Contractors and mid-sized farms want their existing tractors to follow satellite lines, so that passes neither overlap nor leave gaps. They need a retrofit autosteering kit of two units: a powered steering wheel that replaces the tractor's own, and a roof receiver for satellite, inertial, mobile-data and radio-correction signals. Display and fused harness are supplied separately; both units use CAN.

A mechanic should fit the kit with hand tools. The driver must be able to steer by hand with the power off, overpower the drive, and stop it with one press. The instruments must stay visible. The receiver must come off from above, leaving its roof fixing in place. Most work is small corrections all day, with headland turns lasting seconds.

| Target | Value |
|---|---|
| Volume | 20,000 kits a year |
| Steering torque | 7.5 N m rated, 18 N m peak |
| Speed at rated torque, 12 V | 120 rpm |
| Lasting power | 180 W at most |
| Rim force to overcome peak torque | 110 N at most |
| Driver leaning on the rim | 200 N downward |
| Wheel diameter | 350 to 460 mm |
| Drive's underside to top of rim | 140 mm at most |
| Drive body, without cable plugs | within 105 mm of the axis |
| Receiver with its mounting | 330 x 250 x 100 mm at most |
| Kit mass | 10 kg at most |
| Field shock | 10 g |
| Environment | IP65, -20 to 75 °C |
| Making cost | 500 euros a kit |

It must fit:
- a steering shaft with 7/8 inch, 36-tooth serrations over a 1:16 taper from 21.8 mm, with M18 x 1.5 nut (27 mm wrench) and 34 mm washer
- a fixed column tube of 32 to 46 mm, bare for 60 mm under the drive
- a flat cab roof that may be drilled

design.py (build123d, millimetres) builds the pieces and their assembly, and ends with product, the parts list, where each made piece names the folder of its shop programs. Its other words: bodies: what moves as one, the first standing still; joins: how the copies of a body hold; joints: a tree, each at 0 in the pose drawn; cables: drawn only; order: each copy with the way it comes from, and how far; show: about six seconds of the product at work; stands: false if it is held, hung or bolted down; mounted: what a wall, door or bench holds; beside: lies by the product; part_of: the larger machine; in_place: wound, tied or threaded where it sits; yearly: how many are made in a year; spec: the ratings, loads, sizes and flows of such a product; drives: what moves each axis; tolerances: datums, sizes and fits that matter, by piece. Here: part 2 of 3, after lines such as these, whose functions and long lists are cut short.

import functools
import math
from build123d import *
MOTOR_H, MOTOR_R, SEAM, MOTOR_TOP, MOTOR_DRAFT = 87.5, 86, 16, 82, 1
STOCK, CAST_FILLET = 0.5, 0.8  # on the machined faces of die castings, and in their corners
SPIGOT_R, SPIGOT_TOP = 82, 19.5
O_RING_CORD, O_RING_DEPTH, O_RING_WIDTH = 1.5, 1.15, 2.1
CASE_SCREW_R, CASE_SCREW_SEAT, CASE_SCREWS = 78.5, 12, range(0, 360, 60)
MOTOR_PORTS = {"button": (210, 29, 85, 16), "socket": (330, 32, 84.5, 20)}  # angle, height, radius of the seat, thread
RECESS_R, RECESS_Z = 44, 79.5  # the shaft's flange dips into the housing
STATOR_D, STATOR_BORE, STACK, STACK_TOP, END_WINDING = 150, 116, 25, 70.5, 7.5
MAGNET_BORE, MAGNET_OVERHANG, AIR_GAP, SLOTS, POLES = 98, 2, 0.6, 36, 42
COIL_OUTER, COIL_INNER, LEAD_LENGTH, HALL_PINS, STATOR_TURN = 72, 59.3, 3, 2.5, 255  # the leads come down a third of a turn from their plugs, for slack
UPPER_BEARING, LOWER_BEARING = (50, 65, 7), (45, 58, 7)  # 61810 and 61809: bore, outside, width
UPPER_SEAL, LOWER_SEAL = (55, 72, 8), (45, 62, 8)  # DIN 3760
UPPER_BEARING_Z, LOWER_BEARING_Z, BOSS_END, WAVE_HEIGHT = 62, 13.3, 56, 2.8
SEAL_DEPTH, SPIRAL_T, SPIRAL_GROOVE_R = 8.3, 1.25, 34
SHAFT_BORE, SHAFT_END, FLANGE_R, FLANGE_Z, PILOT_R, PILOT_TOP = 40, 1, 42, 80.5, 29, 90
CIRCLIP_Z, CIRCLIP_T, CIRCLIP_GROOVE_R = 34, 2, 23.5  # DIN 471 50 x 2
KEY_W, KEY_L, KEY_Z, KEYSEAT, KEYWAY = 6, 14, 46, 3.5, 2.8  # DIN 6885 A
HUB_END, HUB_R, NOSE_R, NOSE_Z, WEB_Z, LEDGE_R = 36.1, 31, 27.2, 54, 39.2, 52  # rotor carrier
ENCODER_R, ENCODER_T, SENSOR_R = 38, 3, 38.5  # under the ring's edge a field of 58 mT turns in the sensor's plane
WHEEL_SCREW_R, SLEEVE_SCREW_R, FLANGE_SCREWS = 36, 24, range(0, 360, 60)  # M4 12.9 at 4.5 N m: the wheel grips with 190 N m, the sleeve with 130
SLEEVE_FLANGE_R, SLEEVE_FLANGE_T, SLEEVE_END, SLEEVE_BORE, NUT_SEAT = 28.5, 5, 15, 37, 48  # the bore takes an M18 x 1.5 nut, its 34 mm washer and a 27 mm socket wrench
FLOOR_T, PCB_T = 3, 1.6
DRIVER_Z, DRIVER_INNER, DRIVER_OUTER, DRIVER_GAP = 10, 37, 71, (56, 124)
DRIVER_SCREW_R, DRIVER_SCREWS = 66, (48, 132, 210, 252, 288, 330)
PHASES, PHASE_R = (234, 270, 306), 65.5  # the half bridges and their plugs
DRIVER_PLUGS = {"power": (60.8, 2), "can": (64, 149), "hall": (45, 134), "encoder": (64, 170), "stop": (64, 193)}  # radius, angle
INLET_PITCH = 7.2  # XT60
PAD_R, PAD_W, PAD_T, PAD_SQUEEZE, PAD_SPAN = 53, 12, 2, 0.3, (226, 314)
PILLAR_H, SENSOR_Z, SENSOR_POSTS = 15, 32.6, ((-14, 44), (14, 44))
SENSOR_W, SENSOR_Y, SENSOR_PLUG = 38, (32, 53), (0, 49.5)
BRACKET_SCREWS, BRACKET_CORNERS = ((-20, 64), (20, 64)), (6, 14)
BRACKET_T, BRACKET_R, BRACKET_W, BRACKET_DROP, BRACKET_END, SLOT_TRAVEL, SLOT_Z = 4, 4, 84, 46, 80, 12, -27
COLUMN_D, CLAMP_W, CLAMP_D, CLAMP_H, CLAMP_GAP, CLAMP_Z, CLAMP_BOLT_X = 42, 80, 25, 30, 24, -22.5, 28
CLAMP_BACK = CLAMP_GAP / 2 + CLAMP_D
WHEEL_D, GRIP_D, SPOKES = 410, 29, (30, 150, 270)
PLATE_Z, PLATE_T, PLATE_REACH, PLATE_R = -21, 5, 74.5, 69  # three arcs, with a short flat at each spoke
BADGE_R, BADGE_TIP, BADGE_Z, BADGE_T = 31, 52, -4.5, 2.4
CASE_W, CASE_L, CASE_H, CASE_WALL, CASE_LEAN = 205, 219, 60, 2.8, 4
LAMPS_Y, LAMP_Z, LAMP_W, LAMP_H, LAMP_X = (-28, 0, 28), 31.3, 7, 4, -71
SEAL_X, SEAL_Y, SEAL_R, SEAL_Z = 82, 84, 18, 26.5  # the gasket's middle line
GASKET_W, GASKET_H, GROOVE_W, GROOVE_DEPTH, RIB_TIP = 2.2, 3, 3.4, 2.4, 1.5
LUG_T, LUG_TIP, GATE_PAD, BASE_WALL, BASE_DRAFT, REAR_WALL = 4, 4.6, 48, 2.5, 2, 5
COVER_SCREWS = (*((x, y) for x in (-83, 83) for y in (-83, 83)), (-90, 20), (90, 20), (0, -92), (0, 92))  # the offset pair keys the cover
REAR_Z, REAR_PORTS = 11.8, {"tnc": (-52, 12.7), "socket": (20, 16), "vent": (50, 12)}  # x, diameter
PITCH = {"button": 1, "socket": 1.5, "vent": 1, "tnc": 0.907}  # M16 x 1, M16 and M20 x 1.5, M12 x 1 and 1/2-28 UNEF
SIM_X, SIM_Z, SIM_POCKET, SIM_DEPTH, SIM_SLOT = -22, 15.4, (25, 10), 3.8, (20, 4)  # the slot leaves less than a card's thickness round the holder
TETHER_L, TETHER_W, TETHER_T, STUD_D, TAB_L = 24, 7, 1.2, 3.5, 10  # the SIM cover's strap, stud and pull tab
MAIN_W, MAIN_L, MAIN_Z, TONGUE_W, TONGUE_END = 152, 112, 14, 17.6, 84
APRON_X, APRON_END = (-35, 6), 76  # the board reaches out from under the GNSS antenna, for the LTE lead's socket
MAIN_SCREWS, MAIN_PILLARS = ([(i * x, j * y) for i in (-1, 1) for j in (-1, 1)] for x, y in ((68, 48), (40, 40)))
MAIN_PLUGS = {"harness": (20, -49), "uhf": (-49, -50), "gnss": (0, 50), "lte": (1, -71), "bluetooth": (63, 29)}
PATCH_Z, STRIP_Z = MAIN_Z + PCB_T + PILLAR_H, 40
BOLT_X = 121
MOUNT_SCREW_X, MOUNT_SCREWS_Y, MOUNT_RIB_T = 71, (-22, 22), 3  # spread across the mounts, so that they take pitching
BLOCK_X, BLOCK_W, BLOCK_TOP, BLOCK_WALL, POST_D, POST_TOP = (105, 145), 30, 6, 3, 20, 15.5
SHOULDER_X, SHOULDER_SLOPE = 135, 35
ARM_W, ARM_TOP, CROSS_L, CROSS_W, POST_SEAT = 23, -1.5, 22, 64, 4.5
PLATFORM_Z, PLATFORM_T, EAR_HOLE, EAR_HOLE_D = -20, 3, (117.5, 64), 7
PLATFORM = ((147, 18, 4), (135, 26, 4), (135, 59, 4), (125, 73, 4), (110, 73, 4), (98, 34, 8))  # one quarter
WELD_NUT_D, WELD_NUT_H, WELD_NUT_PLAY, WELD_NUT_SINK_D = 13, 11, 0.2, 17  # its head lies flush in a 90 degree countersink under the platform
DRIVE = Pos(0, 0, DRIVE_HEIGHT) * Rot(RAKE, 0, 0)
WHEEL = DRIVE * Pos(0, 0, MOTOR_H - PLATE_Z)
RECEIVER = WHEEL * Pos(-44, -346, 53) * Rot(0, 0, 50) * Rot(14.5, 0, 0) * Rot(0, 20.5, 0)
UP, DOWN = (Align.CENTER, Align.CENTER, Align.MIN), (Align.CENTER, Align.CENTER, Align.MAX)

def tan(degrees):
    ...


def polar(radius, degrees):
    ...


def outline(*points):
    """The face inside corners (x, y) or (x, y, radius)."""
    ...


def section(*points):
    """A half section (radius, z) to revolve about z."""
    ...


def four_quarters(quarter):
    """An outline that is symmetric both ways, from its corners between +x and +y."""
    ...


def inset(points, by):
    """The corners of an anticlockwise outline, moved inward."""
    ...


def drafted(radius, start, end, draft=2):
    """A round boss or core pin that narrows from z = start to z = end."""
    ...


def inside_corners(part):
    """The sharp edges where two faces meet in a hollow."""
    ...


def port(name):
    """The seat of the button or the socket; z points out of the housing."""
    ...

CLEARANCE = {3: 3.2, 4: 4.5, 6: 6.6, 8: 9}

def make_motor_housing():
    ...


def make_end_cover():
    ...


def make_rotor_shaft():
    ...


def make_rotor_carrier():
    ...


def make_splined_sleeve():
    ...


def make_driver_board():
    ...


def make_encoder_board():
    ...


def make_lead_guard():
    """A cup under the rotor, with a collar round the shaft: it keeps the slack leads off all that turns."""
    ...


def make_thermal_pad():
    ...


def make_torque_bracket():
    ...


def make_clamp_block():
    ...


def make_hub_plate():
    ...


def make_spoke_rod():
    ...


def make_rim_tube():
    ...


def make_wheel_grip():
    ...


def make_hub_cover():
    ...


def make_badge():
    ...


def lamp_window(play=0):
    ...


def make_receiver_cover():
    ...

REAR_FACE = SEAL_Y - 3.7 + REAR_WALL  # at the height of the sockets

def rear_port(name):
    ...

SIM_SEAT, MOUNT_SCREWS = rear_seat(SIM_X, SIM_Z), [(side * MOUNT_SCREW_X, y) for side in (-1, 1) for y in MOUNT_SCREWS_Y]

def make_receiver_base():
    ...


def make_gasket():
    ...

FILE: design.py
def make_sim_cover():
    r, run, rib, stud = SIM_POCKET[1] / 2, (SIM_POCKET[0] - SIM_POCKET[1]) / 2, 0.4, STUD_D / 2 + 0.25
    ribs = [point for z in (-1.1, -2.6) for point in ((r, z + 0.6), (r + rib, z + 0.15), (r + rib, z - 0.15), (r, z - 0.6))]
    bung = section((0, 2), (r + 1, 2, 0.8), (r + 1, 0), (r, 0), *ribs, (r - 0.4, 0.2 - SIM_DEPTH), (r - 2.2, 0.2 - SIM_DEPTH), (r - 2.4, 0, 0.5), (0, 0))
    with BuildPart() as cover:  # drawn free: two ribs squeeze the bung's wall by a sixth, and the stud seals its own hole and catches inside
        for turn in (0, 180):
            revolve(Rot(0, 0, turn) * Pos(run, 0) * Rot(0, 0, -90) * bung, Axis((*polar(run, turn), 0), (0, 0, 1)), 180)
            extrude(Rot(0, 0, turn + 90) * bung, run, both=True)
        with BuildSketch():
            SlotCenterPoint((TETHER_L / 2, 0), (TETHER_L, 0), TETHER_W)
        extrude(amount=TETHER_T)
        with Locations((TETHER_L, 0)):
            add(Solid.revolve(section((0, 0), (stud, 0), (stud, -REAR_WALL - 0.1), (stud + 0.5, -REAR_WALL - 0.3), (stud + 0.5, -REAR_WALL - 0.8), (stud - 0.9, -REAR_WALL - 3), (0, -REAR_WALL - 3)), 360, Axis.Z))
        extrude(Plane.YZ.offset(-run - 3) * outline((-1, 1), (1, 1), (1, TAB_L - 1.5, 1), (1.9, TAB_L + 2, 1.2), (-1.9, TAB_L + 2, 1.2), (-1, TAB_L - 1.5, 1)), TAB_L, dir=(1, 0, 0))
    return cover.part


PIPE_FOOT, PIPE_BEND, PIPE_PLAY = MAIN_Z + PCB_T + 2, 7, 0.1


def make_light_pipe():
    reach = CASE_W / 2 - LAMP_Z * tan(CASE_LEAN) + LAMP_X - 0.4
    with BuildPart() as pipe:  # from over the lamp on the board, round a bend, to the cover's left wall
        with BuildLine():
            FilletPolyline((-reach, 0, 0), (0, 0, 0), (0, 0, PIPE_FOOT - LAMP_Z), radius=PIPE_BEND)
        sweep(Pos(-reach, 0) * lamp_window(PIPE_PLAY))
    return pipe.part


def make_main_board():
    with BuildPart() as board:
        with BuildSketch():
            x, y, left, right = MAIN_W / 2, MAIN_L / 2, SIM_X - TONGUE_W / 2, SIM_X + TONGUE_W / 2  # a tongue carries the SIM holder through the wall
            add(outline((x, -y, 4), (x, y, 4), (-x, y, 4), (-x, -y, 4), (APRON_X[0], -y, 2), (APRON_X[0], -APRON_END, 2), (left, -APRON_END, 1), (left, -TONGUE_END, 1),
                        (right, -TONGUE_END, 1), (right, -APRON_END, 1), (APRON_X[1], -APRON_END, 2), (APRON_X[1], -y, 2)))
            with Locations(*MAIN_SCREWS, *MAIN_PILLARS):
                Circle(CLEARANCE[3] / 2, mode=Mode.SUBTRACT)
        extrude(amount=PCB_T)
    return board.part


def mount_body(wall):
    """The mount's outside, or with a wall the room under it; the bolt's axis is x = 0."""
    near, far, shoulder, cross = (x - BOLT_X for x in (*BLOCK_X, SHOULDER_X, MOUNT_SCREW_X))
    outer, inner = 5.5 - wall, 4 + wall
    head = ((far, BLOCK_W / 2, outer), (near, BLOCK_W / 2, outer))
    arm = ((near + 8, ARM_W / 2, outer), (cross + CROSS_L / 2, ARM_W / 2, inner), (cross + CROSS_L / 2, CROSS_W / 2, outer), (cross - CROSS_L / 2, CROSS_W / 2, outer))
    with BuildPart() as body:
        for half, top in ((head, BLOCK_TOP), (arm, ARM_TOP)):
            with BuildPart() as box:
                extrude(Pos(0, 0, PLATFORM_Z) * outline(*inset((*half, *((x, -y, r) for x, y, r in reversed(half))), wall)), top - wall - PLATFORM_Z, taper=2)
                with Locations(Pos(shoulder, 0, BLOCK_TOP) * Rot(0, SHOULDER_SLOPE, 0) * Pos(0, 0, -wall)):
                    Box(BLOCK_W, 2 * BLOCK_W, BLOCK_W, align=UP, mode=Mode.SUBTRACT)
                fillet({edge for face in box.faces() if face.normal_at().Z > 0.5 for edge in face.edges()}, 0.8 if wall else 2)
    return body.part


def make_mount_block():
    with BuildPart() as block:
        add(mount_body(0))
        add(mount_body(BLOCK_WALL), mode=Mode.SUBTRACT)
        revolve(section((0, PLATFORM_Z), (POST_D / 2 - 1.2, PLATFORM_Z), (POST_D / 2 - 0.6, BLOCK_TOP - 1), (POST_D / 2 + 1.5, BLOCK_TOP - 1), (POST_D / 2 + 1.5, BLOCK_TOP),
                        (POST_D / 2 + 0.2, BLOCK_TOP, 0.8), (POST_D / 2 - 0.2, POST_TOP, 0.8), (0, POST_TOP)), Axis.Z)
        add(drafted(WELD_NUT_D / 2 + 0.6, PLATFORM_Z, POST_TOP - POST_SEAT, 1.5), mode=Mode.SUBTRACT)
        add(drafted(4.6, POST_TOP - POST_SEAT, POST_TOP), mode=Mode.SUBTRACT)
        with Locations(*[(MOUNT_SCREW_X - BOLT_X, y) for y in MOUNT_SCREWS_Y]):
            add(drafted(6.5, ARM_TOP - 1, 0, 10))
            add(drafted(2.9, ARM_TOP - BLOCK_WALL, 0), mode=Mode.SUBTRACT)
        fillet(inside_corners(block.part), CAST_FILLET)
    return block.part


EAR_HOLES, NUT_HOLES = four_quarters([EAR_HOLE]), [(side * BOLT_X, 0) for side in (-1, 1)]


def make_platform():
    with BuildPart() as platform:
        with BuildSketch():
            add(outline(*four_quarters(PLATFORM)))
            with Locations(*EAR_HOLES):
                Circle(EAR_HOLE_D / 2, mode=Mode.SUBTRACT)
        extrude(amount=PLATFORM_T)
        with Locations(*[Pos(*at) * Rot(180, 0, 0) for at in NUT_HOLES]):
            CounterSinkHole(WELD_NUT_D / 2, WELD_NUT_SINK_D / 2, counter_sink_angle=90)
    return platform.part


def weld_nut_side():
    """The weld nut's outside as (radius, z), from the head's rim to the top."""
    r, sink_r, land, edge = (WELD_NUT_D - WELD_NUT_PLAY) / 2, WELD_NUT_SINK_D / 2, 0.3, 0.5
    return (sink_r - land, 0), (sink_r - land, land), (r, sink_r - r), (r, WELD_NUT_H - edge), (r - edge, WELD_NUT_H)


def make_weld_nut():
    """It goes in from below, so that the mount bolt draws its head against the platform."""
    with BuildPart() as nut:
        revolve(section((0, 0), *weld_nut_side(), (0, WELD_NUT_H)), Axis.Z)
        Hole(4)  # M8
    return nut.part


# ======== Bought parts

def ring(outer, inner, high):
    with BuildPart() as part:
        Cylinder(outer / 2, high, align=UP)
        Hole(inner / 2)
    return part.part


def cap_screw(d, length):
    """ISO 4762."""
    head, key = {3: (5.5, 2.5), 4: (7, 3), 5: (8.5, 4), 6: (10, 5)}[d]
    with BuildPart() as screw:
        revolve(section((0, -length), (0.39 * d, -length), (d / 2, 0.11 * d - length), (d / 2, 0), (head / 2, 0), (head / 2, 0.9 * d), (head / 2 - 0.1 * d, d), (0, d)), Axis.Z)
        with BuildSketch(Plane.XY.offset(d)):
            RegularPolygon(key / 2, 6, major_radius=False)
        extrude(amount=-0.55 * d, mode=Mode.SUBTRACT)
    return screw.part


def hexagon(flats, high):
    with BuildPart() as part:
        with BuildSketch():
            RegularPolygon(flats / 2, 6, major_radius=False)
        extrude(amount=high)
        edge = 0.06 * flats
        revolve(section((0, 0), (flats / 2 - 0.01, 0), (0.58 * flats, edge), (0.58 * flats, high - edge), (flats / 2 - 0.01, high), (0, high)), Axis.Z, mode=Mode.INTERSECT)
    return part.part


def m8_bolt(length):
    """ISO 4017."""
    with BuildPart() as bolt:
        add(hexagon(13, 5.3))
        revolve(section((0, -length), (3.4, -length), (4, 0.6 - length), (4, 0), (0, 0)), Axis.Z)
    return bolt.part


def make_clamp_nut():
    with BuildPart() as nut:
        add(hexagon(13, 6.8))
        revolve(section((0, 6.8), (6.1, 6.8), (6.1, 8.3), (5.2, 9.2), (0, 9.2)), Axis.Z)  # the nylon insert's collar
        Hole(8 / 2)
    return nut.part


def make_tapping_screw():
    with BuildPart() as screw:
        revolve(section((0, -16), (0.35, -16), (1.75, -13.2), (1.75, 0), (3.3, 0), (3.3, 1.7), (2.25, 2.9), (0, 2.9)), Axis.Z)
        with Locations((0, 0, 2.9)):
            Box(3.2, 0.8, 3, mode=Mode.SUBTRACT)
            Box(0.8, 3.2, 3, mode=Mode.SUBTRACT)
    return screw.part


def spring_washer(outer, inner, high):
    """DIN 127 B, pressed flat."""
    with BuildPart() as washer:
        add(ring(outer, inner, high))
        with Locations(Location((outer / 2, 0, high / 2), (30, 0, 0))):
            Box(outer / 2, 0.3, 4 * high, mode=Mode.SUBTRACT)
    return washer.part


def make_pillar():
    with BuildPart() as pillar:
        Cylinder(3.245, PILLAR_H, align=UP)
        chamfer(pillar.edges().filter_by(GeomType.CIRCLE), 0.44)
        with BuildSketch():
            RegularPolygon(5.5 / 2, 6, major_radius=False, rotation=30)
        extrude(amount=PILLAR_H, mode=Mode.INTERSECT)
        revolve(section((0, -6), (1.2, -6), (1.5, -5.7), (1.5, -0.75), (1.175, -0.75), (1.175, 0), (0, 0)), Axis.Z)
        with Locations((0, 0, PILLAR_H)):
            Cylinder(3 / 2, 6, align=DOWN, mode=Mode.SUBTRACT)
    return pillar.part


def bearing_ring(size, outer):
    bore, outside, width = size
    pitch, ball = (bore + outside) / 4, (outside - bore) / 4
    near, far = (pitch + 0.3 * ball, outside / 2) if outer else (bore / 2, pitch - 0.3 * ball)
    with BuildPart() as part:
        with BuildSketch(Plane.XZ):
            with Locations(((near + far) / 2, width / 2)):
                Rectangle(far - near, width)
            chamfer(vertices(), 0.3)
            with Locations((pitch, width / 2)):
                Circle(0.52 * ball, mode=Mode.SUBTRACT)
        revolve(axis=Axis.Z)
    return part.part


def bearing_balls(size):
    bore, outside, width = size
    pitch, ball = (bore + outside) / 4, (outside - bore) / 4
    with BuildPart() as balls:
        with BuildSketch(Plane.XZ):  # the cage
            with Locations((pitch, width / 2 + 0.2 * ball)):
                Rectangle(0.35 * ball, 0.8 * ball)
        revolve(axis=Axis.Z)
        with Locations((0, 0, width / 2)):
            with PolarLocations(pitch, 24):
                Sphere(ball / 2)
    return balls.part


def shaft_seal(size, dust_lip=False):
    """The air side lies on z = 0; case and lips are drawn as they sit."""
    r, h, w = size[0] / 2, (size[1] - size[0]) / 2, size[2]
    case = [(0.93, 0), (1, 0.1), (1, 0.9), (0.93, 1), (0.76, 1), (0.72, 0.95), (0.72, 0.28)]
    lip = [(0.3, 0.28), (0.25, 0.42), (0.3, 0.56), (0.4, 0.62), (0.4, 0.88), (0.3, 0.95), (0.23, 0.95), (0, 0.72), (0.205, 0.28)]
    lip += [(0, 0.08), (0.04, 0.02), (0.24, 0.12), (0.3, 0)] if dust_lip else [(0.22, 0)]
    with BuildPart() as seal:
        revolve(section(*[(r + a * h, b * w) for a, b in case], *[(r + a * w, b * w) for a, b in lip]), Axis.Z)
    return seal.part


def make_wave_washer():
    t = 0.6
    wave = (WAVE_HEIGHT - t) / 2
    edges = [Edge.make_spline([(*polar(r, a), wave + wave * math.cos(math.radians(3 * a))) for a in range(0, 360, 10)], periodic=True) for r in (25.8, LOWER_BEARING[1] / 2 - 0.2)]
    with BuildPart() as washer:  # at its working height; 5.4 when free
        extrude(Face.make_surface_from_curves(*edges), amount=t, dir=(0, 0, 1))
    return washer.part


def make_spiral_ring():
    with BuildPart() as part:
        add(ring(2 * SPIRAL_GROOVE_R, 61, SPIRAL_T))
        Box(SPIRAL_GROOVE_R + 1, 8, 4, align=(Align.MIN, Align.CENTER, Align.CENTER), mode=Mode.SUBTRACT)
    return part.part


def make_circlip():
    inner, lug, back, gap = CIRCLIP_GROOVE_R, 6.9, 5.1, 6.3
    with BuildPart() as clip:
        with BuildSketch():
            with Locations((0, 0.2 * back)):
                Circle(inner + 0.8 * back)
            Rectangle(gap + 10, inner + 2 * lug, align=(Align.CENTER, Align.MAX))
            Circle(inner + lug, mode=Mode.INTERSECT)
            Circle(inner, mode=Mode.SUBTRACT)
            Rectangle(gap, inner + 2 * lug, align=(Align.CENTER, Align.MAX), mode=Mode.SUBTRACT)
            with Locations((-5.6, -27.3), (5.6, -27.3)):
                Circle(2.5 / 2, mode=Mode.SUBTRACT)
        extrude(amount=CIRCLIP_T)
    return clip.part


def make_key():
    with BuildPart() as key:
        with BuildSketch():
            SlotOverall(KEY_L, KEY_W)
        extrude(amount=KEY_W)
        chamfer(key.faces().sort_by(Axis.Z)[0].edges() + key.faces().sort_by(Axis.Z)[-1].edges(), 0.3)
    return key.part


def make_stator_stack():
    with BuildPart() as stack:
        add(ring(STATOR_D, STATOR_BORE, STACK))
        with Locations((0, 0, STACK / 2)):
            with PolarLocations(STATOR_BORE / 2, SLOTS):
                Box(2.4, 1.2, STACK, mode=Mode.SUBTRACT)  # slot mouths between the teeth
    return stack.part


COIL_R = (COIL_OUTER + COIL_INNER) / 2


def make_stator_windings():
    with BuildPart() as windings:
        for face, end in ((0, -END_WINDING), (STACK, STACK + END_WINDING)):
            knee = face + 0.7 * (end - face)
            revolve(section((COIL_INNER, face), (COIL_OUTER, face), (COIL_OUTER, knee), (COIL_OUTER - 2.2, end), (COIL_INNER + 2.2, end), (COIL_INNER, knee)), Axis.Z)
            with Locations((0, 0, end)):
                with PolarLocations(COIL_R, SLOTS):
                    Box(COIL_OUTER - COIL_INNER + 2, 1.5, 1.5 * END_WINDING, mode=Mode.SUBTRACT)  # between the coils
    return windings.part


def make_stator_leads():
    top = STACK + END_WINDING
    with BuildPart() as leads:
        with Locations(*[(*polar(COIL_R, 180 + (k + 0.5) * 360 / SLOTS), top) for k in (-1, 0, 1)]):
            Cylinder(3 / 2, LEAD_LENGTH, align=UP)
        revolve(Rot(0, 0, -90) * section((STATOR_BORE / 2 + 0.4, top), (COIL_R + 2, top), (COIL_R + 2, top + 1.2), (STATOR_BORE / 2 + 0.4, top + 1.2)), Axis.Z, 180)
        for k in (-1, 0, 1):  # the Hall sensors reach up beside the magnets, 120 electrical degrees apart
            with Locations(Rot(0, 0, k * 240 / POLES) * Pos(STATOR_BORE / 2 + 0.65, 0, STACK + 0.2)):
                Box(1, 2.8, END_WINDING + 0.8, align=UP)
        with Locations(*[(COIL_R, k * 1.4, top) for k in range(-2, 3)]):
            Box(1.2, 1.2, HALL_PINS, align=UP)
    return leads.part


def make_magnet_ring():
    outer, high = STATOR_BORE / 2 - AIR_GAP, STACK + 2 * MAGNET_OVERHANG
    with BuildPart() as rotor:
        with Locations((0, 0, STACK / 2)):
            Cylinder(outer, high)
            Cylinder(MAGNET_BORE / 2, high, mode=Mode.SUBTRACT)
            with PolarLocations(outer, POLES):
                Box((outer - MAGNET_BORE / 2) * 1.1, 0.5, high, mode=Mode.SUBTRACT)  # between the magnets
    return rotor.part


BUTTON_TAIL, POWER_TAIL, SOCKET_TAIL, SOLDER_PIN = 20, 11, 15, 3
BUTTON_THREAD, POWER_THREAD, SOCKET_THREAD = MOTOR_PORTS["button"][3], MOTOR_PORTS["socket"][3], REAR_PORTS["socket"][1]
POWER_PIN, SIGNAL_PIN = 2.6, 4  # from the motor socket's axis


def make_stop_button():
    r = BUTTON_THREAD / 2
    with BuildPart() as button:
        revolve(section((0, -BUTTON_TAIL + 4), (6.5, -BUTTON_TAIL + 4), (6.5, -9), (r, -9), (r, 0), (r + 2, 0), (r + 2, 2), (8.6, 3.6), (7, 3.6), (7, 5.6, 1.5), (0, 6)), Axis.Z)
        with Locations((-r - 2, 0, 0.8), (r + 2, 0, 0.8)):  # flats for a spanner
            Box(2, 12, 4, align=UP, mode=Mode.SUBTRACT)
        with Locations((0, -2.5, -BUTTON_TAIL), (0, 2.5, -BUTTON_TAIL)):
            Box(2.8, 0.5, 4, align=UP)
    return button.part


def panel_socket(d, tail, face, contacts):
    """A screw-in socket with a thread of d in the wall and one 4 smaller for its plug; contacts: (x, y, diameter)."""
    r = d / 2
    nose = ((r - 1, 4), (r - 1, face)) if face > 4 else ()
    with BuildPart() as socket:
        revolve(section((0, -tail), (r, -tail), (r, 0), (r + 2, 0), (r + 2, 3.6), (r + 1.6, 4), *nose, (r - 2, face), (r - 2, face - 9), (r - 3.8, face - 9), (r - 3.8, face - 0.5), (0, face - 0.5)), Axis.Z)
        with Locations((-r - 2, 0, 1.2), (r + 2, 0, 1.2)):  # flats for a spanner
            Box(2, d, 4, align=UP, mode=Mode.SUBTRACT)
        for x, y, pin in contacts:
            with Locations((x, y, face - 0.5)):
                Cylinder(pin / 2, 7, align=DOWN, mode=Mode.SUBTRACT)
            with Locations((x, y, -tail)):
                Cylinder(pin / 2 + 0.2, SOLDER_PIN, align=DOWN)
    return socket.part


def make_tnc_socket():
    with BuildPart() as socket:
        add(hexagon(16, 3))
        revolve(section((0, -11), (2, -11), (2, -7), (6.35, -7), (6.35, 1), (5.55, 1), (5.55, 12), (4.8, 12), (4.8, 16), (4.1, 16), (4.1, 8), (2.3, 8), (2.3, 13), (0.6, 13), (0.6, 9), (0, 9)), Axis.Z)
    return socket.part


def make_vent():
    with BuildPart() as vent:
        add(hexagon(16, 3))
        revolve(section((0, -7), (6, -7), (6, 1), (7.2, 1), (7.2, 5.8, 1), (0, 5.8)), Axis.Z)
        with Locations((0, 0, -7)):
            Cylinder(3, 10, align=UP, mode=Mode.SUBTRACT)
    return vent.part


def make_gnss_antenna():
    with BuildPart() as antenna:  # two stacked patches on a ground plane, the amplifier's can below
        revolve(section((0, -4), (20, -4), (20, 0), (64, 0), (64, PCB_T), (44, PCB_T), (44, 8.6), (33, 8.6), (33, 14.6), (0, 14.6)), Axis.Z)
        with Locations(*MAIN_PILLARS):
            Hole(CLEARANCE[3] / 2)
    return antenna.part


def make_strip_antenna():
    with BuildPart() as strip:
        Box(60, 0.8, 12, align=(Align.CENTER, Align.MAX, Align.CENTER))
    return strip.part


SEAL_RING = (7, 5.6, 1)  # bonded seal M4: the steel ring's outside, inside and thickness


def make_seal_lip():
    _, web, t = SEAL_RING
    with BuildPart() as lip:  # drawn free: it stands 0.15 proud of the ring
        revolve(section((2.25, 0.3), (2.35, -0.15), (2.55, -0.15), (web / 2, 0), (web / 2, t), (2.55, t + 0.15), (2.35, t + 0.15), (2.25, t - 0.3)), Axis.Z)
    return lip.part


def make_o_ring():
    with BuildPart() as o_ring:
        Torus(SPIGOT_R + O_RING_CORD / 2, O_RING_CORD / 2)
    return o_ring.part


if __name__ == "__main__":
    OVER = Rot(180, 0, 0)
    STATOR = DRIVE * Pos(0, 0, STACK_TOP) * Rot(0, 0, STATOR_TURN) * OVER
    UPPER, LOWER = DRIVE * Pos(0, 0, UPPER_BEARING_Z), DRIVE * Pos(0, 0, LOWER_BEARING_Z)
    SLEEVE_SEATS = [DRIVE * Pos(*polar(SLEEVE_SCREW_R, a + 30), PILOT_TOP + SLEEVE_FLANGE_T) for a in FLANGE_SCREWS]
    CASE_SEATS = [DRIVE * Pos(*polar(CASE_SCREW_R, a), CASE_SCREW_SEAT) * OVER for a in CASE_SCREWS]
    BRACKET_SEATS = [DRIVE * Pos(*at, -BRACKET_T) * OVER for at in BRACKET_SCREWS]
    CLAMP_HEADS = [DRIVE * Pos(x, CLAMP_BACK + BRACKET_T, CLAMP_Z) * Rot(-90, 0, 0) for x in (-CLAMP_BOLT_X, CLAMP_BOLT_X)]
    CLAMP_NUTS = [DRIVE * Pos(x, -CLAMP_BACK, CLAMP_Z) * Rot(90, 0, 0) for x in (-CLAMP_BOLT_X, CLAMP_BOLT_X)]
    MOUNTS = [RECEIVER * Rot(0, 0, turn) * Pos(BOLT_X, 0, 0) for turn in (0, 180)]
    STRIP_Y = SEAL_Y - RIB_TIP / 2 - (STRIP_Z - SEAL_Z) * tan(0.55)

    rod, clamp_block, mount_block, light_pipe, pillar = make_spoke_rod(), make_clamp_block(), make_mount_block(), make_light_pipe(), make_pillar()
    m3x6, m4x10, m4x14, m4x16, m5x12, m6x16 = (cap_screw(*size) for size in ((3, 6), (4, 10), (4, 14), (4, 16), (5, 12), (6, 16)))
    m8x40, m8x100, clamp_nut, tapping_screw, strip_antenna = m8_bolt(40), m8_bolt(100), make_clamp_nut(), make_tapping_screw(), make_strip_antenna()
    washer_4, washer_6, washer_8, large_washer, weld_nut = ring(9, 4.3, 0.8), ring(12, 6.4, 1.6), ring(16, 8.4, 1.6), ring(24, 8.4, 2), make_weld_nut()
    seal_ring, seal_lip = ring(*SEAL_RING), make_seal_lip()
    spring_4, spring_6, spring_8 = spring_washer(7.6, 4.4, 0.9), spring_washer(11.8, 6.5, 1.6), spring_washer(14.8, 8.5, 2)

    assembly = Compound(children=[
        DRIVE * make_motor_housing(),  # Motor housing-1
        DRIVE * make_end_cover(),  # End cover-1
        *[seat * seal_ring for seat in CASE_SEATS],  # Bonded seal ring
        *[seat * seal_lip for seat in CASE_SEATS],  # Bonded seal lip
        *[seat * Pos(0, 0, SEAL_RING[2]) * m4x16 for seat in CASE_SEATS],  # Thread-locked case screw
        DRIVE * Pos(0, 0, SEAM + O_RING_DEPTH / 2) * make_o_ring(),  # Case O-ring-1
        STATOR * make_stator_stack(),  # Stator stack-1
        STATOR * make_stator_windings(),  # Stator windings-1
        STATOR * make_stator_leads(),  # Stator leads and Hall sensors-1
        STATOR * make_magnet_ring(),  # Magnet rotor-1
        DRIVE * make_rotor_shaft(),  # Rotor shaft-1
        DRIVE * make_rotor_carrier(),  # Rotor carrier-1
        DRIVE * Pos(UPPER_BEARING[0] / 2 - KEYSEAT, 0, KEY_Z) * Rot(0, 90, 0) * make_key(),  # Key-1
        DRIVE * Pos(0, 0, CIRCLIP_Z) * make_circlip(),  # Circlip-1
        DRIVE * Pos(0, 0, WEB_Z - ENCODER_T) * ring(2 * ENCODER_R, 2 * HUB_R, ENCODER_T),  # Encoder ring-1
        UPPER * bearing_ring(UPPER_BEARING, True),  # Upper bearing outer ring-1
        UPPER * bearing_ring(UPPER_BEARING, False),  # Upper bearing inner ring-1
        UPPER * bearing_balls(UPPER_BEARING),  # Upper bearing balls-1
        UPPER * Pos(0, 0, -SPIRAL_T) * make_spiral_ring(),  # Retaining ring-1
        LOWER * bearing_ring(LOWER_BEARING, True),  # Lower bearing outer ring-1
        LOWER * bearing_ring(LOWER_BEARING, False),  # Lower bearing inner ring-1
        LOWER * bearing_balls(LOWER_BEARING),  # Lower bearing balls-1
        LOWER * Pos(0, 0, -WAVE_HEIGHT) * make_wave_washer(),  # Wave washer-1
        DRIVE * Pos(0, 0, RECESS_Z - SEAL_DEPTH + UPPER_SEAL[2]) * OVER * shaft_seal(UPPER_SEAL, dust_lip=True),  # Upper shaft seal-1
        DRIVE * Pos(0, 0, SEAL_DEPTH - LOWER_SEAL[2]) * shaft_seal(LOWER_SEAL),  # Lower shaft seal-1
        DRIVE * make_lead_guard(),  # Lead guard-1
        DRIVE * port("button") * make_stop_button(),  # Stop button-1
        DRIVE * port("socket") * panel_socket(POWER_THREAD, POWER_TAIL, 8, [(0, -POWER_PIN, 3.5), (0, POWER_PIN, 3.5), (-SIGNAL_PIN, 0, 1), (SIGNAL_PIN, 0, 1)]),  # Motor socket-1
        DRIVE * Pos(0, 0, DRIVER_Z - PAD_T + PAD_SQUEEZE) * make_thermal_pad(),  # Thermal pad-1
        DRIVE * Pos(0, 0, DRIVER_Z) * make_driver_board(),  # Driver board-1
        *[DRIVE * Pos(*polar(DRIVER_SCREW_R, a), DRIVER_Z + PCB_T) * m3x6 for a in DRIVER_SCREWS],  # Thread-locked board screw
        *[DRIVE * Pos(*at, SENSOR_Z - PILLAR_H) * pillar for at in SENSOR_POSTS],  # Pillar
        DRIVE * Pos(0, 0, SENSOR_Z) * make_encoder_board(),  # Encoder board-1
        *[DRIVE * Pos(*at, SENSOR_Z + PCB_T) * m3x6 for at in SENSOR_POSTS],  # Thread-locked board screw
        DRIVE * make_splined_sleeve(),  # Splined sleeve-1
        *[seat * washer_4 for seat in SLEEVE_SEATS],  # Sleeve washer
        *[seat * Pos(0, 0, 0.8) * spring_4 for seat in SLEEVE_SEATS],  # Sleeve spring washer
        *[seat * Pos(0, 0, 1.7) * m4x14 for seat in SLEEVE_SEATS],  # Sleeve screw
        WHEEL * Pos(0, 0, PLATE_Z) * make_hub_plate(),  # Hub plate-1
        *[WHEEL * Rot(0, 0, a) * rod for a in SPOKES],  # Spoke rod
        WHEEL * make_rim_tube(),  # Rim tube-1
        WHEEL * make_wheel_grip(),  # Wheel grip-1
        *[DRIVE * Pos(*polar(WHEEL_SCREW_R, a), MOTOR_H + PLATE_T) * m4x10 for a in FLANGE_SCREWS],  # Thread-locked wheel screw
        WHEEL * make_hub_cover(),  # Hub cover-1
        WHEEL * Pos(0, 0, BADGE_Z) * make_badge(),  # Badge-1
        DRIVE * make_torque_bracket(),  # Torque bracket-1
        *[seat * washer_6 for seat in BRACKET_SEATS],  # Bracket washer
        *[seat * Pos(0, 0, 1.6) * spring_6 for seat in BRACKET_SEATS],  # Bracket spring washer
        *[seat * Pos(0, 0, 3.2) * m6x16 for seat in BRACKET_SEATS],  # Bracket screw
        *[DRIVE * Pos(0, 0, CLAMP_Z) * Rot(0, 0, turn) * clamp_block for turn in (0, 180)],  # Clamp block
        *[seat * washer_8 for seat in CLAMP_HEADS + CLAMP_NUTS],  # Clamp washer
        *[seat * Pos(0, 0, 1.6) * spring_8 for seat in CLAMP_HEADS],  # Clamp spring washer
        *[seat * Pos(0, 0, 3.6) * m8x100 for seat in CLAMP_HEADS],  # Clamp bolt
        *[seat * Pos(0, 0, 1.6) * clamp_nut for seat in CLAMP_NUTS],  # Clamp nut
        RECEIVER * make_receiver_cover(),  # Receiver cover-1
        RECEIVER * make_receiver_base(),  # Receiver base-1
        RECEIVER * Pos(0, 0, SEAL_Z - GROOVE_DEPTH) * make_gasket(),  # Gasket-1
        *[RECEIVER * Pos(*at, SEAL_Z - LUG_T) * OVER * tapping_screw for at in COVER_SCREWS],  # Cover screw
        RECEIVER * Pos(0, 0, MAIN_Z) * make_main_board(),  # Main board-1
        *[RECEIVER * Pos(*at, MAIN_Z + PCB_T) * m3x6 for at in MAIN_SCREWS],  # Thread-locked board screw
        *[RECEIVER * Pos(*at, MAIN_Z + PCB_T) * pillar for at in MAIN_PILLARS],  # Pillar
        RECEIVER * Pos(0, 0, PATCH_Z) * make_gnss_antenna(),  # GNSS antenna-1
        *[RECEIVER * Pos(*at, PATCH_Z + PCB_T) * m3x6 for at in MAIN_PILLARS],  # Thread-locked board screw
        *[RECEIVER * Rot(0, 0, turn) * Pos(0, STRIP_Y, STRIP_Z) * Rot(0.55, 0, 0) * strip_antenna for turn in (0, 180)],  # Strip antenna
        *[RECEIVER * Pos(LAMP_X, y, LAMP_Z) * light_pipe for y in LAMPS_Y],  # Light pipe
        RECEIVER * rear_port("tnc") * make_tnc_socket(),  # UHF socket-1
        RECEIVER * SIM_SEAT * make_sim_cover(),  # SIM cover-1
        RECEIVER * rear_port("socket") * panel_socket(SOCKET_THREAD, SOCKET_TAIL, 4, [(*polar(2.75, k * 360 / 7), 1) for k in range(7)] + [(0, 0, 1)]),  # Receiver socket-1
        RECEIVER * rear_port("vent") * make_vent(),  # Vent-1
        *[mount * mount_block for mount in MOUNTS],  # Mount block
        *[mount * Pos(MOUNT_SCREW_X - BOLT_X, y, ARM_TOP - BLOCK_WALL) * OVER * m5x12 for mount in MOUNTS for y in MOUNT_SCREWS_Y],  # Thread-locked mount screw
        RECEIVER * Pos(0, 0, PLATFORM_Z - PLATFORM_T) * make_platform(),  # Platform-1
        *[mount * Pos(0, 0, PLATFORM_Z - PLATFORM_T) * weld_nut for mount in MOUNTS],  # Weld nut
        *[mount * Pos(0, 0, POST_TOP) * large_washer for mount in MOUNTS],  # Mount washer
        *[mount * Pos(0, 0, POST_TOP + 2) * m8x40 for mount in MOUNTS],  # Thread-locked mount bolt
    ])

def spot(frame, *point):
    return [round(v, 3) for v in (frame * Pos(*point)).position]


def way(frame, *direction):
    return [round(v, 6) for v in (frame * Pos(*direction)).position - frame.position]


def copies(name, last, first=1):
    return [f"{name}-{k}" for k in range(first, last + 1)]


def put(names, frame, direction, travel):
    return {"put": [names] if isinstance(names, str) else names, "from": way(frame, *direction), "travel": travel}


def lead(d, finish, frame, *points):
    """A cable through (point, direction) pairs of one unit."""
    return {"d": d, "finish": finish, "through": [["housing", spot(frame, *point), way(frame, *direction)] for point, direction in points]}


def thread(male, d, pitch, start, end):
    return {"male": male, "d": d, "pitch": pitch, "from": [0, 0, start], "to": [0, 0, end]}


def made(name, material, finish, **more):
    return {name: {"folder": name.lower().replace(" ", "_"), "material": material, "finish": finish, **more}}


def bought(name, what, material=None, finish=None, grams=None, **more):
    return {name: {key: value for key, value in {"bought": what, "material": material, "finish": finish, "grams": grams, **more}.items() if value is not None}}


def bearing_parts(name, size, rating, grams):
    what = "thin section bearing {} x {} x {}, radial, {} kN, C3, greased".format(*size, rating)
    return {**bought(f"{name} outer ring", what, "bearing steel", "ground steel", grams[0]), **bought(f"{name} inner ring", what, "bearing steel", "ground steel", grams[1]),
            **bought(f"{name} balls", what, "steel balls in a brass cage", "brass", grams[2])}


def driver_plug(name):
    return (*polar(*DRIVER_PLUGS[name]), DRIVER_Z + PCB_T + 7), Z_DOWN


def main_plug(name, high=2, aside=0):
    return MAIN_PLUGS[name][0] + aside, MAIN_PLUGS[name][1], MAIN_Z + PCB_T + high


def outward(angle, z=0):
    return (*polar(1, angle), z)


def passing(radius, angle, z, heading, climb=0):
    """A point of a cable in the motor; heading: degrees anticlockwise from outward."""
    return (*polar(radius, angle), z), outward(angle + heading, climb)


def motor_lead(d, finish, start, end, *points):
    return lead(d, finish, DRIVE, start, *(passing(*point) for point in points), end)


def from_stator(turn, z):
    return (*polar(COIL_R, STATOR_TURN + turn), z), Z_DOWN


def from_port(name, depth, aside=0, rise=0):
    """A solder pin behind the button or the socket."""
    return spot(port(name), -rise, aside, -depth), way(port(name), 0, 0, -1)


def to_inlet(aside):
    """The mouth of the driver board's supply plug, which faces anticlockwise."""
    radius, angle = DRIVER_PLUGS["power"]
    return spot(Rot(0, 0, angle), radius + aside, 10, DRIVER_Z + PCB_T + 4.2), outward(angle - 90)

def to_phase(index, heading):
    """The top of a phase's plug."""
    return passing(PHASE_R, PHASES[index], DRIVER_Z + PCB_T + 12.5, heading, -0.4)


Z_UP, Z_DOWN = (0, 0, 1), (0, 0, -1)
TORQUE_MOTOR = "frameless torque motor 150 x 25, bore 98, 9 N m, Hall sensors, thermistor in the winding"
BONDED_SEAL, BLACK = "bonded seal M4, 4.5 x 7 x 1, nitrile, 400 bar", "#17181a paint"
LEAD_Z, HALL_Z = (STACK_TOP - STACK - END_WINDING - length for length in (LEAD_LENGTH, HALL_PINS))
STATOR_COPIES = ["Stator stack-1", "Stator windings-1", "Stator leads and Hall sensors-1"]
UPPER_COPIES, LOWER_COPIES = ([f"{name} bearing {part}-1" for part in ("outer ring", "inner ring", "balls")] for name in ("Upper", "Lower"))

product = {
    "name": "Tractor autosteering kit: electric steering wheel drive and GNSS roof receiver",
    "yearly": 20000,
    "part_of": "tractor",
    "pieces": {
        **made("Motor housing", "aluminium A380", BLACK),
        **made("End cover", "aluminium A380", BLACK),
        **made("Rotor shaft", "steel C45", "blackened steel"),
        **made("Rotor carrier", "aluminium A380", "aluminium"),
        **made("Splined sleeve", "steel C45", "zinc steel"),
        **made("Driver board", "FR4", "green"),
        **made("Encoder board", "FR4", "green"),
        **made("Lead guard", "PBT-GF30", "black plastic"),
        **made("Thermal pad", "silicone", "#8fa3b8 rubber"),
        **made("Torque bracket", "mild steel S235", BLACK),
        **made("Clamp block", "aluminium 6061-T6", "aluminium"),
        **made("Hub plate", "structural steel S355", BLACK),
        **made("Spoke rod", "structural steel S355", BLACK),
        **made("Rim tube", "mild steel S235", BLACK),
        **made("Wheel grip", "foam", "#1d1d1f rubber"),
        **made("Hub cover", "ABS", "#3a3c40 plastic"),
        **made("Badge", "ABS", "#121214 plastic"),
        **made("Receiver cover", "ASA", "#e3ddcb plastic"),
        **made("Receiver base", "aluminium A380", BLACK),
        **made("Gasket", "silicone", "#b4452c rubber"),
        **made("SIM cover", "silicone", "black rubber"),
        **made("Light pipe", "PC", "clear"),
        **made("Main board", "FR4", "green"),
        **made("Mount block", "aluminium A380", BLACK),
        **made("Platform", "mild steel S235", BLACK),
        **made("Weld nut", "cold-heading steel C10C", BLACK),
        **bought("Stator stack", TORQUE_MOTOR, "laminated silicon steel", "steel", 877.2),
        **bought("Stator windings", TORQUE_MOTOR, "copper, potted", "copper", 710),
        **bought("Stator leads and Hall sensors", TORQUE_MOTOR, "copper wire in ptfe, glass-epoxy board", "green", 6.9),
        **bought("Magnet rotor", TORQUE_MOTOR, "steel ring with neodymium magnets", "nickel", 602.6),
        **bearing_parts("Upper bearing", UPPER_BEARING, 6.1, (23.6, 20.7, 6.9)),
        **bearing_parts("Lower bearing", LOWER_BEARING, 5.6, (18.5, 16.2, 5.3)),
        **bought("Upper shaft seal", "rotary shaft seal 55 x 72 x 8, type AS, nbr", "rubber", "black rubber", 30),
        **bought("Lower shaft seal", "rotary shaft seal 45 x 62 x 8, type A, nbr", "rubber", "black rubber", 25),
        **bought("Wave washer", "wave spring washer for bearing 61809, 57.6 x 51.6 x 0.6, 120 N", "spring steel", "bright steel", 2.5),
        **bought("Retaining ring", "internal circlip without lugs, bore 65 x 1.25, groove 68", "spring steel", "blackened spring steel", 6.7, flexible=True),
        **bought("Circlip", "shaft circlip DIN 471 50 x 2, groove 47 x 2.15", "spring steel", "blackened spring steel", 9.8, flexible=True),
        **bought("Key", "parallel key DIN6885 A 6 x 6 x 14, steel C45", "steel C45", "bright steel", 3.6),
        **bought("Encoder ring", "multipole encoder ring magnet 76 x 62 x 3, bonded neodymium, 0.65 T, 42 poles", "bonded neodymium", "dark grey", 27),
        **bought("Case O-ring", "ORING 164x1.5", "rubber NBR"),
        **bought("Bonded seal ring", BONDED_SEAL, "zinc steel", "zinc steel", 0.11),
        **bought("Bonded seal lip", BONDED_SEAL, "rubber", "black rubber", 0.01),
        **bought("Stop button", "panel push button 16 mm, latching, raised, opens to stop, 3 A, IP67", "anodised aluminium", "#c0281e paint", 12, threads=[thread(True, BUTTON_THREAD, PITCH["button"], 0, -9)]),
        **bought("Motor socket", "circular connector, screw-in M20, 2 x 35 A power and 2 CAN contacts, 63 V, IP67", "brass, nickel plated", "nickel", 34, threads=[thread(True, POWER_THREAD, PITCH["socket"], 0, -POWER_TAIL)]),
        **bought("Receiver socket", "circular connector M12 A, 8 pins, screw-in M16, 30 V AC, 36 V DC, 2 A, IP67", "brass, nickel plated", "nickel", 22, threads=[thread(True, SOCKET_THREAD, PITCH["socket"], 0, -SOCKET_TAIL)]),
        **bought("UHF socket", "TNC bulkhead jack 50 ohm, screw-in 1/2-28, IP67, with U.FL lead", "brass, nickel plated", "nickel", 16, threads=[thread(True, 12.7, PITCH["tnc"], 0, -7)]),
        **bought("Vent", "pressure vent M12 x 1 with PTFE membrane, IP67", "PA6", "black plastic", 2, threads=[thread(True, 12, PITCH["vent"], 0, -7)]),
        **bought("GNSS antenna", "multi-band GNSS stacked patch antenna, 128 mm ground plane, 3.3 V amplifier", "ceramic on glass-epoxy board", "#d9c9a0 plastic", 190),
        **bought("Strip antenna", "self-adhesive LTE and 2.4 GHz strip antenna 60 x 12, with U.FL lead", "glass-epoxy board", "black plastic", 2),
        **bought("Pillar", "male-female hexagon standoff M3 x 15 + 6, 5.5 across flats, brass", "brass", "brass", 3.3, threads=[thread(True, 3, 0.5, -0.75, -6), thread(False, 3, 0.5, PILLAR_H, PILLAR_H - 6)]),
        **bought("Thread-locked board screw", "ISO4762 M3x6"),
        **bought("Thread-locked case screw", "ISO4762 M4x16"),
        **bought("Sleeve screw", "ISO4762 M4x14"),
        **bought("Thread-locked wheel screw", "ISO4762 M4x10"),
        **bought("Thread-locked mount screw", "ISO4762 M5x12"),
        **bought("Bracket screw", "ISO4762 M6x16"),
        **bought("Clamp bolt", "ISO4017 M8x100", finish="zinc flake steel"),
        **bought("Clamp nut", "ISO7040 M8"),
        **bought("Thread-locked mount bolt", "ISO4017 M8x40", finish="stainless steel"),
        **bought("Cover screw", "TAPPING 3.5x16", finish="stainless steel"),
        **bought("Sleeve washer", "ISO7089 M4"),
        **bought("Bracket washer", "ISO7089 M6"),
        **bought("Clamp washer", "ISO7089 M8"),
        **bought("Mount washer", "large washer ISO7093 M8, 24 x 2, stainless", "stainless steel 304", "stainless steel", 6.2),
        **bought("Sleeve spring washer", "spring lock washer M4, DIN 127 B, 4.1 x 7.6 x 0.9", "zinc steel", "zinc steel", 0.2),
        **bought("Bracket spring washer", "spring lock washer M6, DIN 127 B, 6.1 x 11.8 x 1.6", "zinc steel", "zinc steel", 0.9),
        **bought("Clamp spring washer", "spring lock washer M8, DIN 127 B, 8.1 x 14.8 x 2", "zinc steel", "zinc steel", 1.8),
    },
    "bodies": {
        "housing": ["Motor housing-1"],
        "wheel": ["Rotor shaft-1", "Rotor carrier-1", "Magnet rotor-1", "Key-1", "Circlip-1", "Encoder ring-1", "Upper bearing inner ring-1", "Lower bearing inner ring-1", "Splined sleeve-1",
                  *copies("Sleeve washer", 6), *copies("Sleeve spring washer", 6), *copies("Sleeve screw", 6), "Hub plate-1", *copies("Spoke rod", 3), "Rim tube-1", "Wheel grip-1",
                  *copies("Thread-locked wheel screw", 6), "Hub cover-1", "Badge-1"],
    },
    "joins": [
        # The stator's epoxy is cured at 100 C, so that the housing still grips it when hot.
        ["Stator stack-1", "Motor housing-1", "glue"], ["Magnet rotor-1", "Rotor carrier-1", "glue"], ["Encoder ring-1", "Rotor carrier-1", "glue"],
        ["Upper bearing inner ring-1", "Rotor shaft-1", "press"], ["Lower bearing inner ring-1", "Rotor shaft-1", "press"],
        ["Upper bearing outer ring-1", "Motor housing-1", "press"],  # a JS7 transition seat; shoulder and retaining ring hold it
        ["Upper shaft seal-1", "Motor housing-1", "press"], ["Lower shaft seal-1", "End cover-1", "press"],  # their rubber is sold 0.25 over size
        ["Retaining ring-1", "Motor housing-1", "snap"], ["Circlip-1", "Rotor shaft-1", "snap"],
        *[[rod, other, kind] for rod in copies("Spoke rod", 3) for other, kind in (("Hub plate-1", "weld"), ("Rim tube-1", "weld"), ("Hub cover-1", "snap"))],  # MIG welds; their beads aren't drawn
        ["Wheel grip-1", "Rim tube-1", "overmould"], *[["Wheel grip-1", rod, "overmould"] for rod in copies("Spoke rod", 3)],
        ["Badge-1", "Hub cover-1", "glue"], ["Thermal pad-1", "End cover-1", "glue"],  # both are adhesive-backed
        ["Lead guard-1", "Motor housing-1", "glue"],  # neutral-cure silicone in its forks, which is cut for service; the end cover's bearing boss shuts it in
        ["SIM cover-1", "Receiver base-1", "snap"],
        *[[name, "Receiver cover-1", "glue"] for name in copies("Light pipe", 3) + copies("Strip antenna", 2)],
        *[[nut, "Platform-1", "weld"] for nut in copies("Weld nut", 2)],  # resistance welds in the countersinks keep them from turning
    ],
    "joints": [{"name": "steering", "type": "hinge", "on": "housing", "moves": "wheel", "at": spot(DRIVE, 0, 0, UPPER_BEARING_Z), "axis": way(DRIVE, *Z_UP)}],
    # Direct drive, 0.52 N m an ampere: 14.5 A for the rated torque, 35 A at peak; 120 rpm at rated torque takes 11 V.
    # At 12 V the battery gives 11 A for rated torque and speed, and 19 A for the seconds of a peak (25 A at 9 V), which is at low speed.
    # Rated torque loses 38 W, and following a line about a fifth of that. Thermistors cut the current back from 120 C in the winding and 90 C on the board.
    "drives": [{"joint": "steering", "by": ["Stator stack-1", "Magnet rotor-1"], "rated": 7.5, "peak": 18, "speed": 720, "brake": False}],
    # Supply: the tractor's battery, 9 to 36 V, through the harness with its fuses (25 A and 2 A) and cab switch, which lie outside, to both sockets.
    # Motor: VBUS 12 V, up to 15 A lasting, from the motor socket (red and black leads) -> three half bridges -> phase leads -> stator. Socket and plugs bear 30 A or more.
    #   10 V, 0.2 A from a converter -> stop button (stop lead) -> gate drivers: pressing it cuts the drive.
    #   3.3 V, 0.2 A from a converter -> controller, CAN (CAN lead), Hall sensors and the winding's thermistor (Hall lead), angle sensor (encoder lead).
    # Receiver: 12 V, 0.4 A (red and black leads), CAN and RS-232 (grey) from the receiver socket -> 3.8 V, 2 A for the modem -> 3.3 V, 0.4 A for
    #   GNSS engine, inertial sensor, UHF radio, controller and lamps. Coaxial leads reach the four antenna ports.
    # Leads between two halves of a case lie in long arcs, so that the halves part by 60 mm and fingers reach the plugs through the gap.
    # In the motor the lead guard parts them from the rotor, however they fall as the halves close.
    # The GNSS antenna's lead is plugged while the antenna lies beside the board. Each lead ends in a keyed plug; the boards carry the sockets, and the plugs aren't drawn
    "cables": [
        motor_lead(3, "red plastic", from_port("socket", POWER_TAIL + SOLDER_PIN, -POWER_PIN), to_inlet(INLET_PITCH / 2),
                   (54, 330, 30, 160, -0.1), (39.5, 354, 28, 100), (38.5, 20, 28.5, 85, -0.1), (52.5, 41, 21.5, -10, -0.4), (67, 23, 16, -90, -0.1)),
        motor_lead(3, "black plastic", from_port("socket", POWER_TAIL + SOLDER_PIN, POWER_PIN), to_inlet(-INLET_PITCH / 2),
                   (53.5, 337, 30, 145), (43.5, 352, 30, 105), (42.5, 28, 30, 75, -0.1), (52.5, 37, 26, -5, -0.7), (60.5, 29, 17, -80, -0.5)),
        motor_lead(2, "yellow plastic", from_port("socket", POWER_TAIL + SOLDER_PIN, rise=SIGNAL_PIN), driver_plug("can"),
                   (61, 340, 32.5, 100, -0.1), (70, 24, 31, 80), (72.5, 60, 31, 90), (72.5, 100, 31, 90), (66, 141, 30, 100, -0.3)),
        motor_lead(3, "yellow plastic", from_stator(185, LEAD_Z), to_phase(0, -70),
                   (61.5, 69, 20, -100, -0.2), (61, 28, 26, -85), (59.5, 345, 25.5, -95), (55, 305, 25, -95, -0.2), (55.5, 261, 22, -75, 0.2), (60.5, 245, 24.5, -65, 0.1)),
        motor_lead(3, "green plastic", from_stator(175, LEAD_Z), to_phase(1, -70), (65, 62, 21, -95, -0.5), (65, 24, 24, -90, 0.1), (64.5, 345, 26, -90), (59, 305, 26, -90), (61, 283, 26, -80)),
        motor_lead(3, "blue plastic", from_stator(165, LEAD_Z), to_phase(2, -95), (68, 53, 21, -75, -0.5), (68.5, 10, 26, -95, 0.1), (68, 345, 26, -90), (67, 319, 26, -95)),
        motor_lead(2.5, "grey plastic", from_stator(0, HALL_Z), driver_plug("hall"), (61, 266, 22.5, 115), (47, 274, 26.5, 190, 0.2), (39, 245, 26.5, -85, 0.2), (44, 183, 29, -85), (44.5, 144, 29, -90, -0.3)),
        motor_lead(2, "grey plastic", ((SENSOR_PLUG[0], SENSOR_Y[1], SENSOR_Z + PCB_T + 1.5), (0, 1, -0.4)), driver_plug("encoder"), (64, 99, 31, 70, -0.1), (63, 135, 30.5, 90), (63.5, 161, 29, 90, -0.3)),
        motor_lead(2, "red plastic", from_port("button", BUTTON_TAIL), driver_plug("stop"), (50, 202, 28.5, -130), (47, 174, 23, -75, -0.2), (59, 157, 22.5, 5, 0.2), (71, 167, 27, 80, 0.2), (68, 185, 29, 110, -0.2)),
        *[lead(1.2, colour, RECEIVER, ((REAR_PORTS["socket"][0] + contact, SOCKET_TAIL + 3 - REAR_FACE, REAR_Z + 0.6), (0, 1, 0)), ((MAIN_PLUGS["harness"][0] + pin / 1.5, -61.5, 19), (pin / 20, 0, 1)),
               ((MAIN_PLUGS["harness"][0] + pin, -54.5, 28), (0, 1, 0)), (main_plug("harness", 7, pin), Z_DOWN))
          for colour, contact, pin in (("red plastic", 2.7, 7), ("black plastic", 1.2, 5), ("grey plastic", -1.2, -2))],  # grey: a six-core ribbon
        lead(1.2, "black plastic", RECEIVER, ((REAR_PORTS["tnc"][0], 11 - REAR_FACE, REAR_Z + 0.4), (0, 1, 0)), (main_plug("uhf"), (0, 1, 0))),
        lead(1.2, "black plastic", RECEIVER, ((0, 20, PATCH_Z - 2), (0, 1, 0)), ((14, 29, 26), (1, -0.3, 0)), ((30, 5, 24), (0, -1, 0)), ((41, -6, 24), (1, 0, 0)), ((50, 8, 24), (0, 1, 0)),
             ((24, 42, 22), (-1, 0.8, -0.1)), (main_plug("gnss"), (-1, 0, 0))),
        lead(1.2, "black plastic", RECEIVER, ((25, 2 - SEAL_Y, STRIP_Z), (-1, 0.3, 0)), ((-28, -77, 34), (-1, 0, -0.1)), ((-50, -71, 28), (0, 1, -0.5)), ((-36, -66, 23), (1, -0.1, -0.15)), (main_plug("lte"), (1, 0, 0))),
        lead(1.2, "black plastic", RECEIVER, ((25, SEAL_Y - 2, STRIP_Z), (-1, -0.3, 0)), ((-8, 78, 36), (-1, 0, -0.1)), ((-17, 72, 33), (0, -1, -0.4)), ((-8, 67, 29), (1, 0, -0.2)),
             ((45, 64, 26), (1, -0.3, -0.1)), ((60, 46, 23), (0.2, -1, -0.2)), (main_plug("bluetooth", 4), (0, -1, 0))),
    ],
    "order": [
        {"put": ["Motor housing-1"]},
        put(UPPER_COPIES, DRIVE, Z_DOWN, 60),
        put("Retaining ring-1", DRIVE, Z_DOWN, 55),
        put(STATOR_COPIES, DRIVE, Z_DOWN, 70),
        put("Upper shaft seal-1", DRIVE, Z_UP, 20),
        put("Rotor shaft-1", DRIVE, Z_UP, 90),
        {"put": ["Key-1"], "path": [way(DRIVE, 8, 0, 0), way(DRIVE, 0, 0, -60)]},
        {"group": "rotor", "steps": [{"put": ["Rotor carrier-1"]}, put("Magnet rotor-1", DRIVE, Z_UP, 40), put("Encoder ring-1", DRIVE, Z_DOWN, 15)]},
        put("@rotor", DRIVE, Z_DOWN, 80),
        put("Circlip-1", DRIVE, Z_DOWN, 45),
        put(LOWER_COPIES, DRIVE, Z_DOWN, 30),
        put("Lead guard-1", DRIVE, Z_DOWN, 55),  # its window lies opposite the two ports
        # Button and sockets seal with their own rings, and go in with thread sealant.
        put("Stop button-1", DRIVE, way(port("button"), *Z_UP), 30),
        put("Motor socket-1", DRIVE, way(port("socket"), *Z_UP), 30),
        {"group": "end cover", "steps": [
            {"put": ["End cover-1"]}, put("Lower shaft seal-1", DRIVE, Z_DOWN, 15), put("Thermal pad-1", DRIVE, Z_UP, 20), put("Driver board-1", DRIVE, Z_UP, 20),
            put(copies("Thread-locked board screw", 6), DRIVE, Z_UP, 20), put(copies("Pillar", 2), DRIVE, Z_UP, 20), put("Encoder board-1", DRIVE, Z_UP, 10),
            put(copies("Thread-locked board screw", 8, 7), DRIVE, Z_UP, 15), put("Wave washer-1", DRIVE, Z_UP, 35), put("Case O-ring-1", DRIVE, Z_UP, 25)]},
        put("@end cover", DRIVE, Z_DOWN, 45),
        *[put(list(pair), DRIVE, Z_DOWN, 20) for pair in zip(copies("Bonded seal ring", 6), copies("Bonded seal lip", 6))],
        put(copies("Thread-locked case screw", 6), DRIVE, Z_DOWN, 35),
        {"group": "steering wheel", "steps": [
            {"put": ["Hub plate-1"]}, put(copies("Spoke rod", 3), DRIVE, Z_UP, 20), put("Rim tube-1", DRIVE, Z_UP, 30), {"put": ["Wheel grip-1"], "in_place": "poured"}]},  # foamed round the frame in its mould
        put("@steering wheel", DRIVE, Z_UP, 30),
        put(copies("Thread-locked wheel screw", 6), DRIVE, Z_UP, 50),
        put("Splined sleeve-1", DRIVE, Z_UP, 115),
        *[put(copies(name, 6), DRIVE, Z_UP, 50) for name in ("Sleeve washer", "Sleeve spring washer", "Sleeve screw")],
        put("Hub cover-1", DRIVE, Z_UP, 50),
        put("Badge-1", DRIVE, Z_UP, 25),
        put("Torque bracket-1", DRIVE, Z_DOWN, 15),
        *[put(copies(name, 2), DRIVE, Z_DOWN, 65) for name in ("Bracket washer", "Bracket spring washer", "Bracket screw")],
        put("Clamp block-1", DRIVE, Z_DOWN, 40),
        *[put(copies(name, 2), DRIVE, (0, 1, 0), 145) for name in ("Clamp washer", "Clamp spring washer", "Clamp bolt")],
        *[put(names, DRIVE, (0, -1, 0), 25) for names in (["Clamp block-2"], copies("Clamp washer", 4, 3), copies("Clamp nut", 2))],
        {"group": "receiver", "steps": [
            {"put": ["Receiver base-1"]},
            put(["UHF socket-1", "Receiver socket-1", "Vent-1"], RECEIVER * SIM_SEAT, Z_UP, 40),
            {"put": ["Main board-1"], "path": [way(RECEIVER, 0, 6, 0), way(RECEIVER, 0, 0, 20)]},  # its tongue slides into the SIM port
            put(copies("Thread-locked board screw", 12, 9) + copies("Pillar", 6, 3), RECEIVER, Z_UP, 25), put("SIM cover-1", RECEIVER * SIM_SEAT, Z_UP, 30),
            put("GNSS antenna-1", RECEIVER, Z_UP, 10), put(copies("Thread-locked board screw", 16, 13), RECEIVER, Z_UP, 25), put("Gasket-1", RECEIVER, Z_UP, 30),
            {"group": "cover", "steps": [
                {"put": ["Receiver cover-1"]},
                {"put": copies("Light pipe", 3), "path": [way(RECEIVER, 25, 0, 0), way(RECEIVER, 0, 0, -45)]},
                *[{"put": [name], "path": [way(RECEIVER, 0, side * 6, 0), way(RECEIVER, 0, 0, -55)]} for name, side in zip(copies("Strip antenna", 2), (-1, 1))]]},
            put("@cover", RECEIVER, Z_UP, 55), put(copies("Cover screw", 8), RECEIVER, Z_DOWN, 45),
            put(copies("Mount block", 2), RECEIVER, Z_DOWN, 25), put(copies("Thread-locked mount screw", 4), RECEIVER, Z_DOWN, 35),
            {"group": "platform", "steps": [{"put": ["Platform-1"]}, put(copies("Weld nut", 2), RECEIVER, Z_DOWN, 15)]},
            put("@platform", RECEIVER, Z_DOWN, 20), put(copies("Mount washer", 2), RECEIVER, Z_UP, 50), put(copies("Thread-locked mount bolt", 2), RECEIVER, Z_UP, 90)]},
        {"put": ["@receiver"], "from": [0, -1, 0], "travel": 80},
    ],
    "show": [{"move": {"steering": 270}, "seconds": 1.6}, {"move": {"steering": -180}, "seconds": 2.2}, {"move": {"steering": 25}, "seconds": 1.2},
             {"move": {"steering": -10}, "seconds": 0.5}, {"move": {"steering": 0}, "seconds": 0.5}],
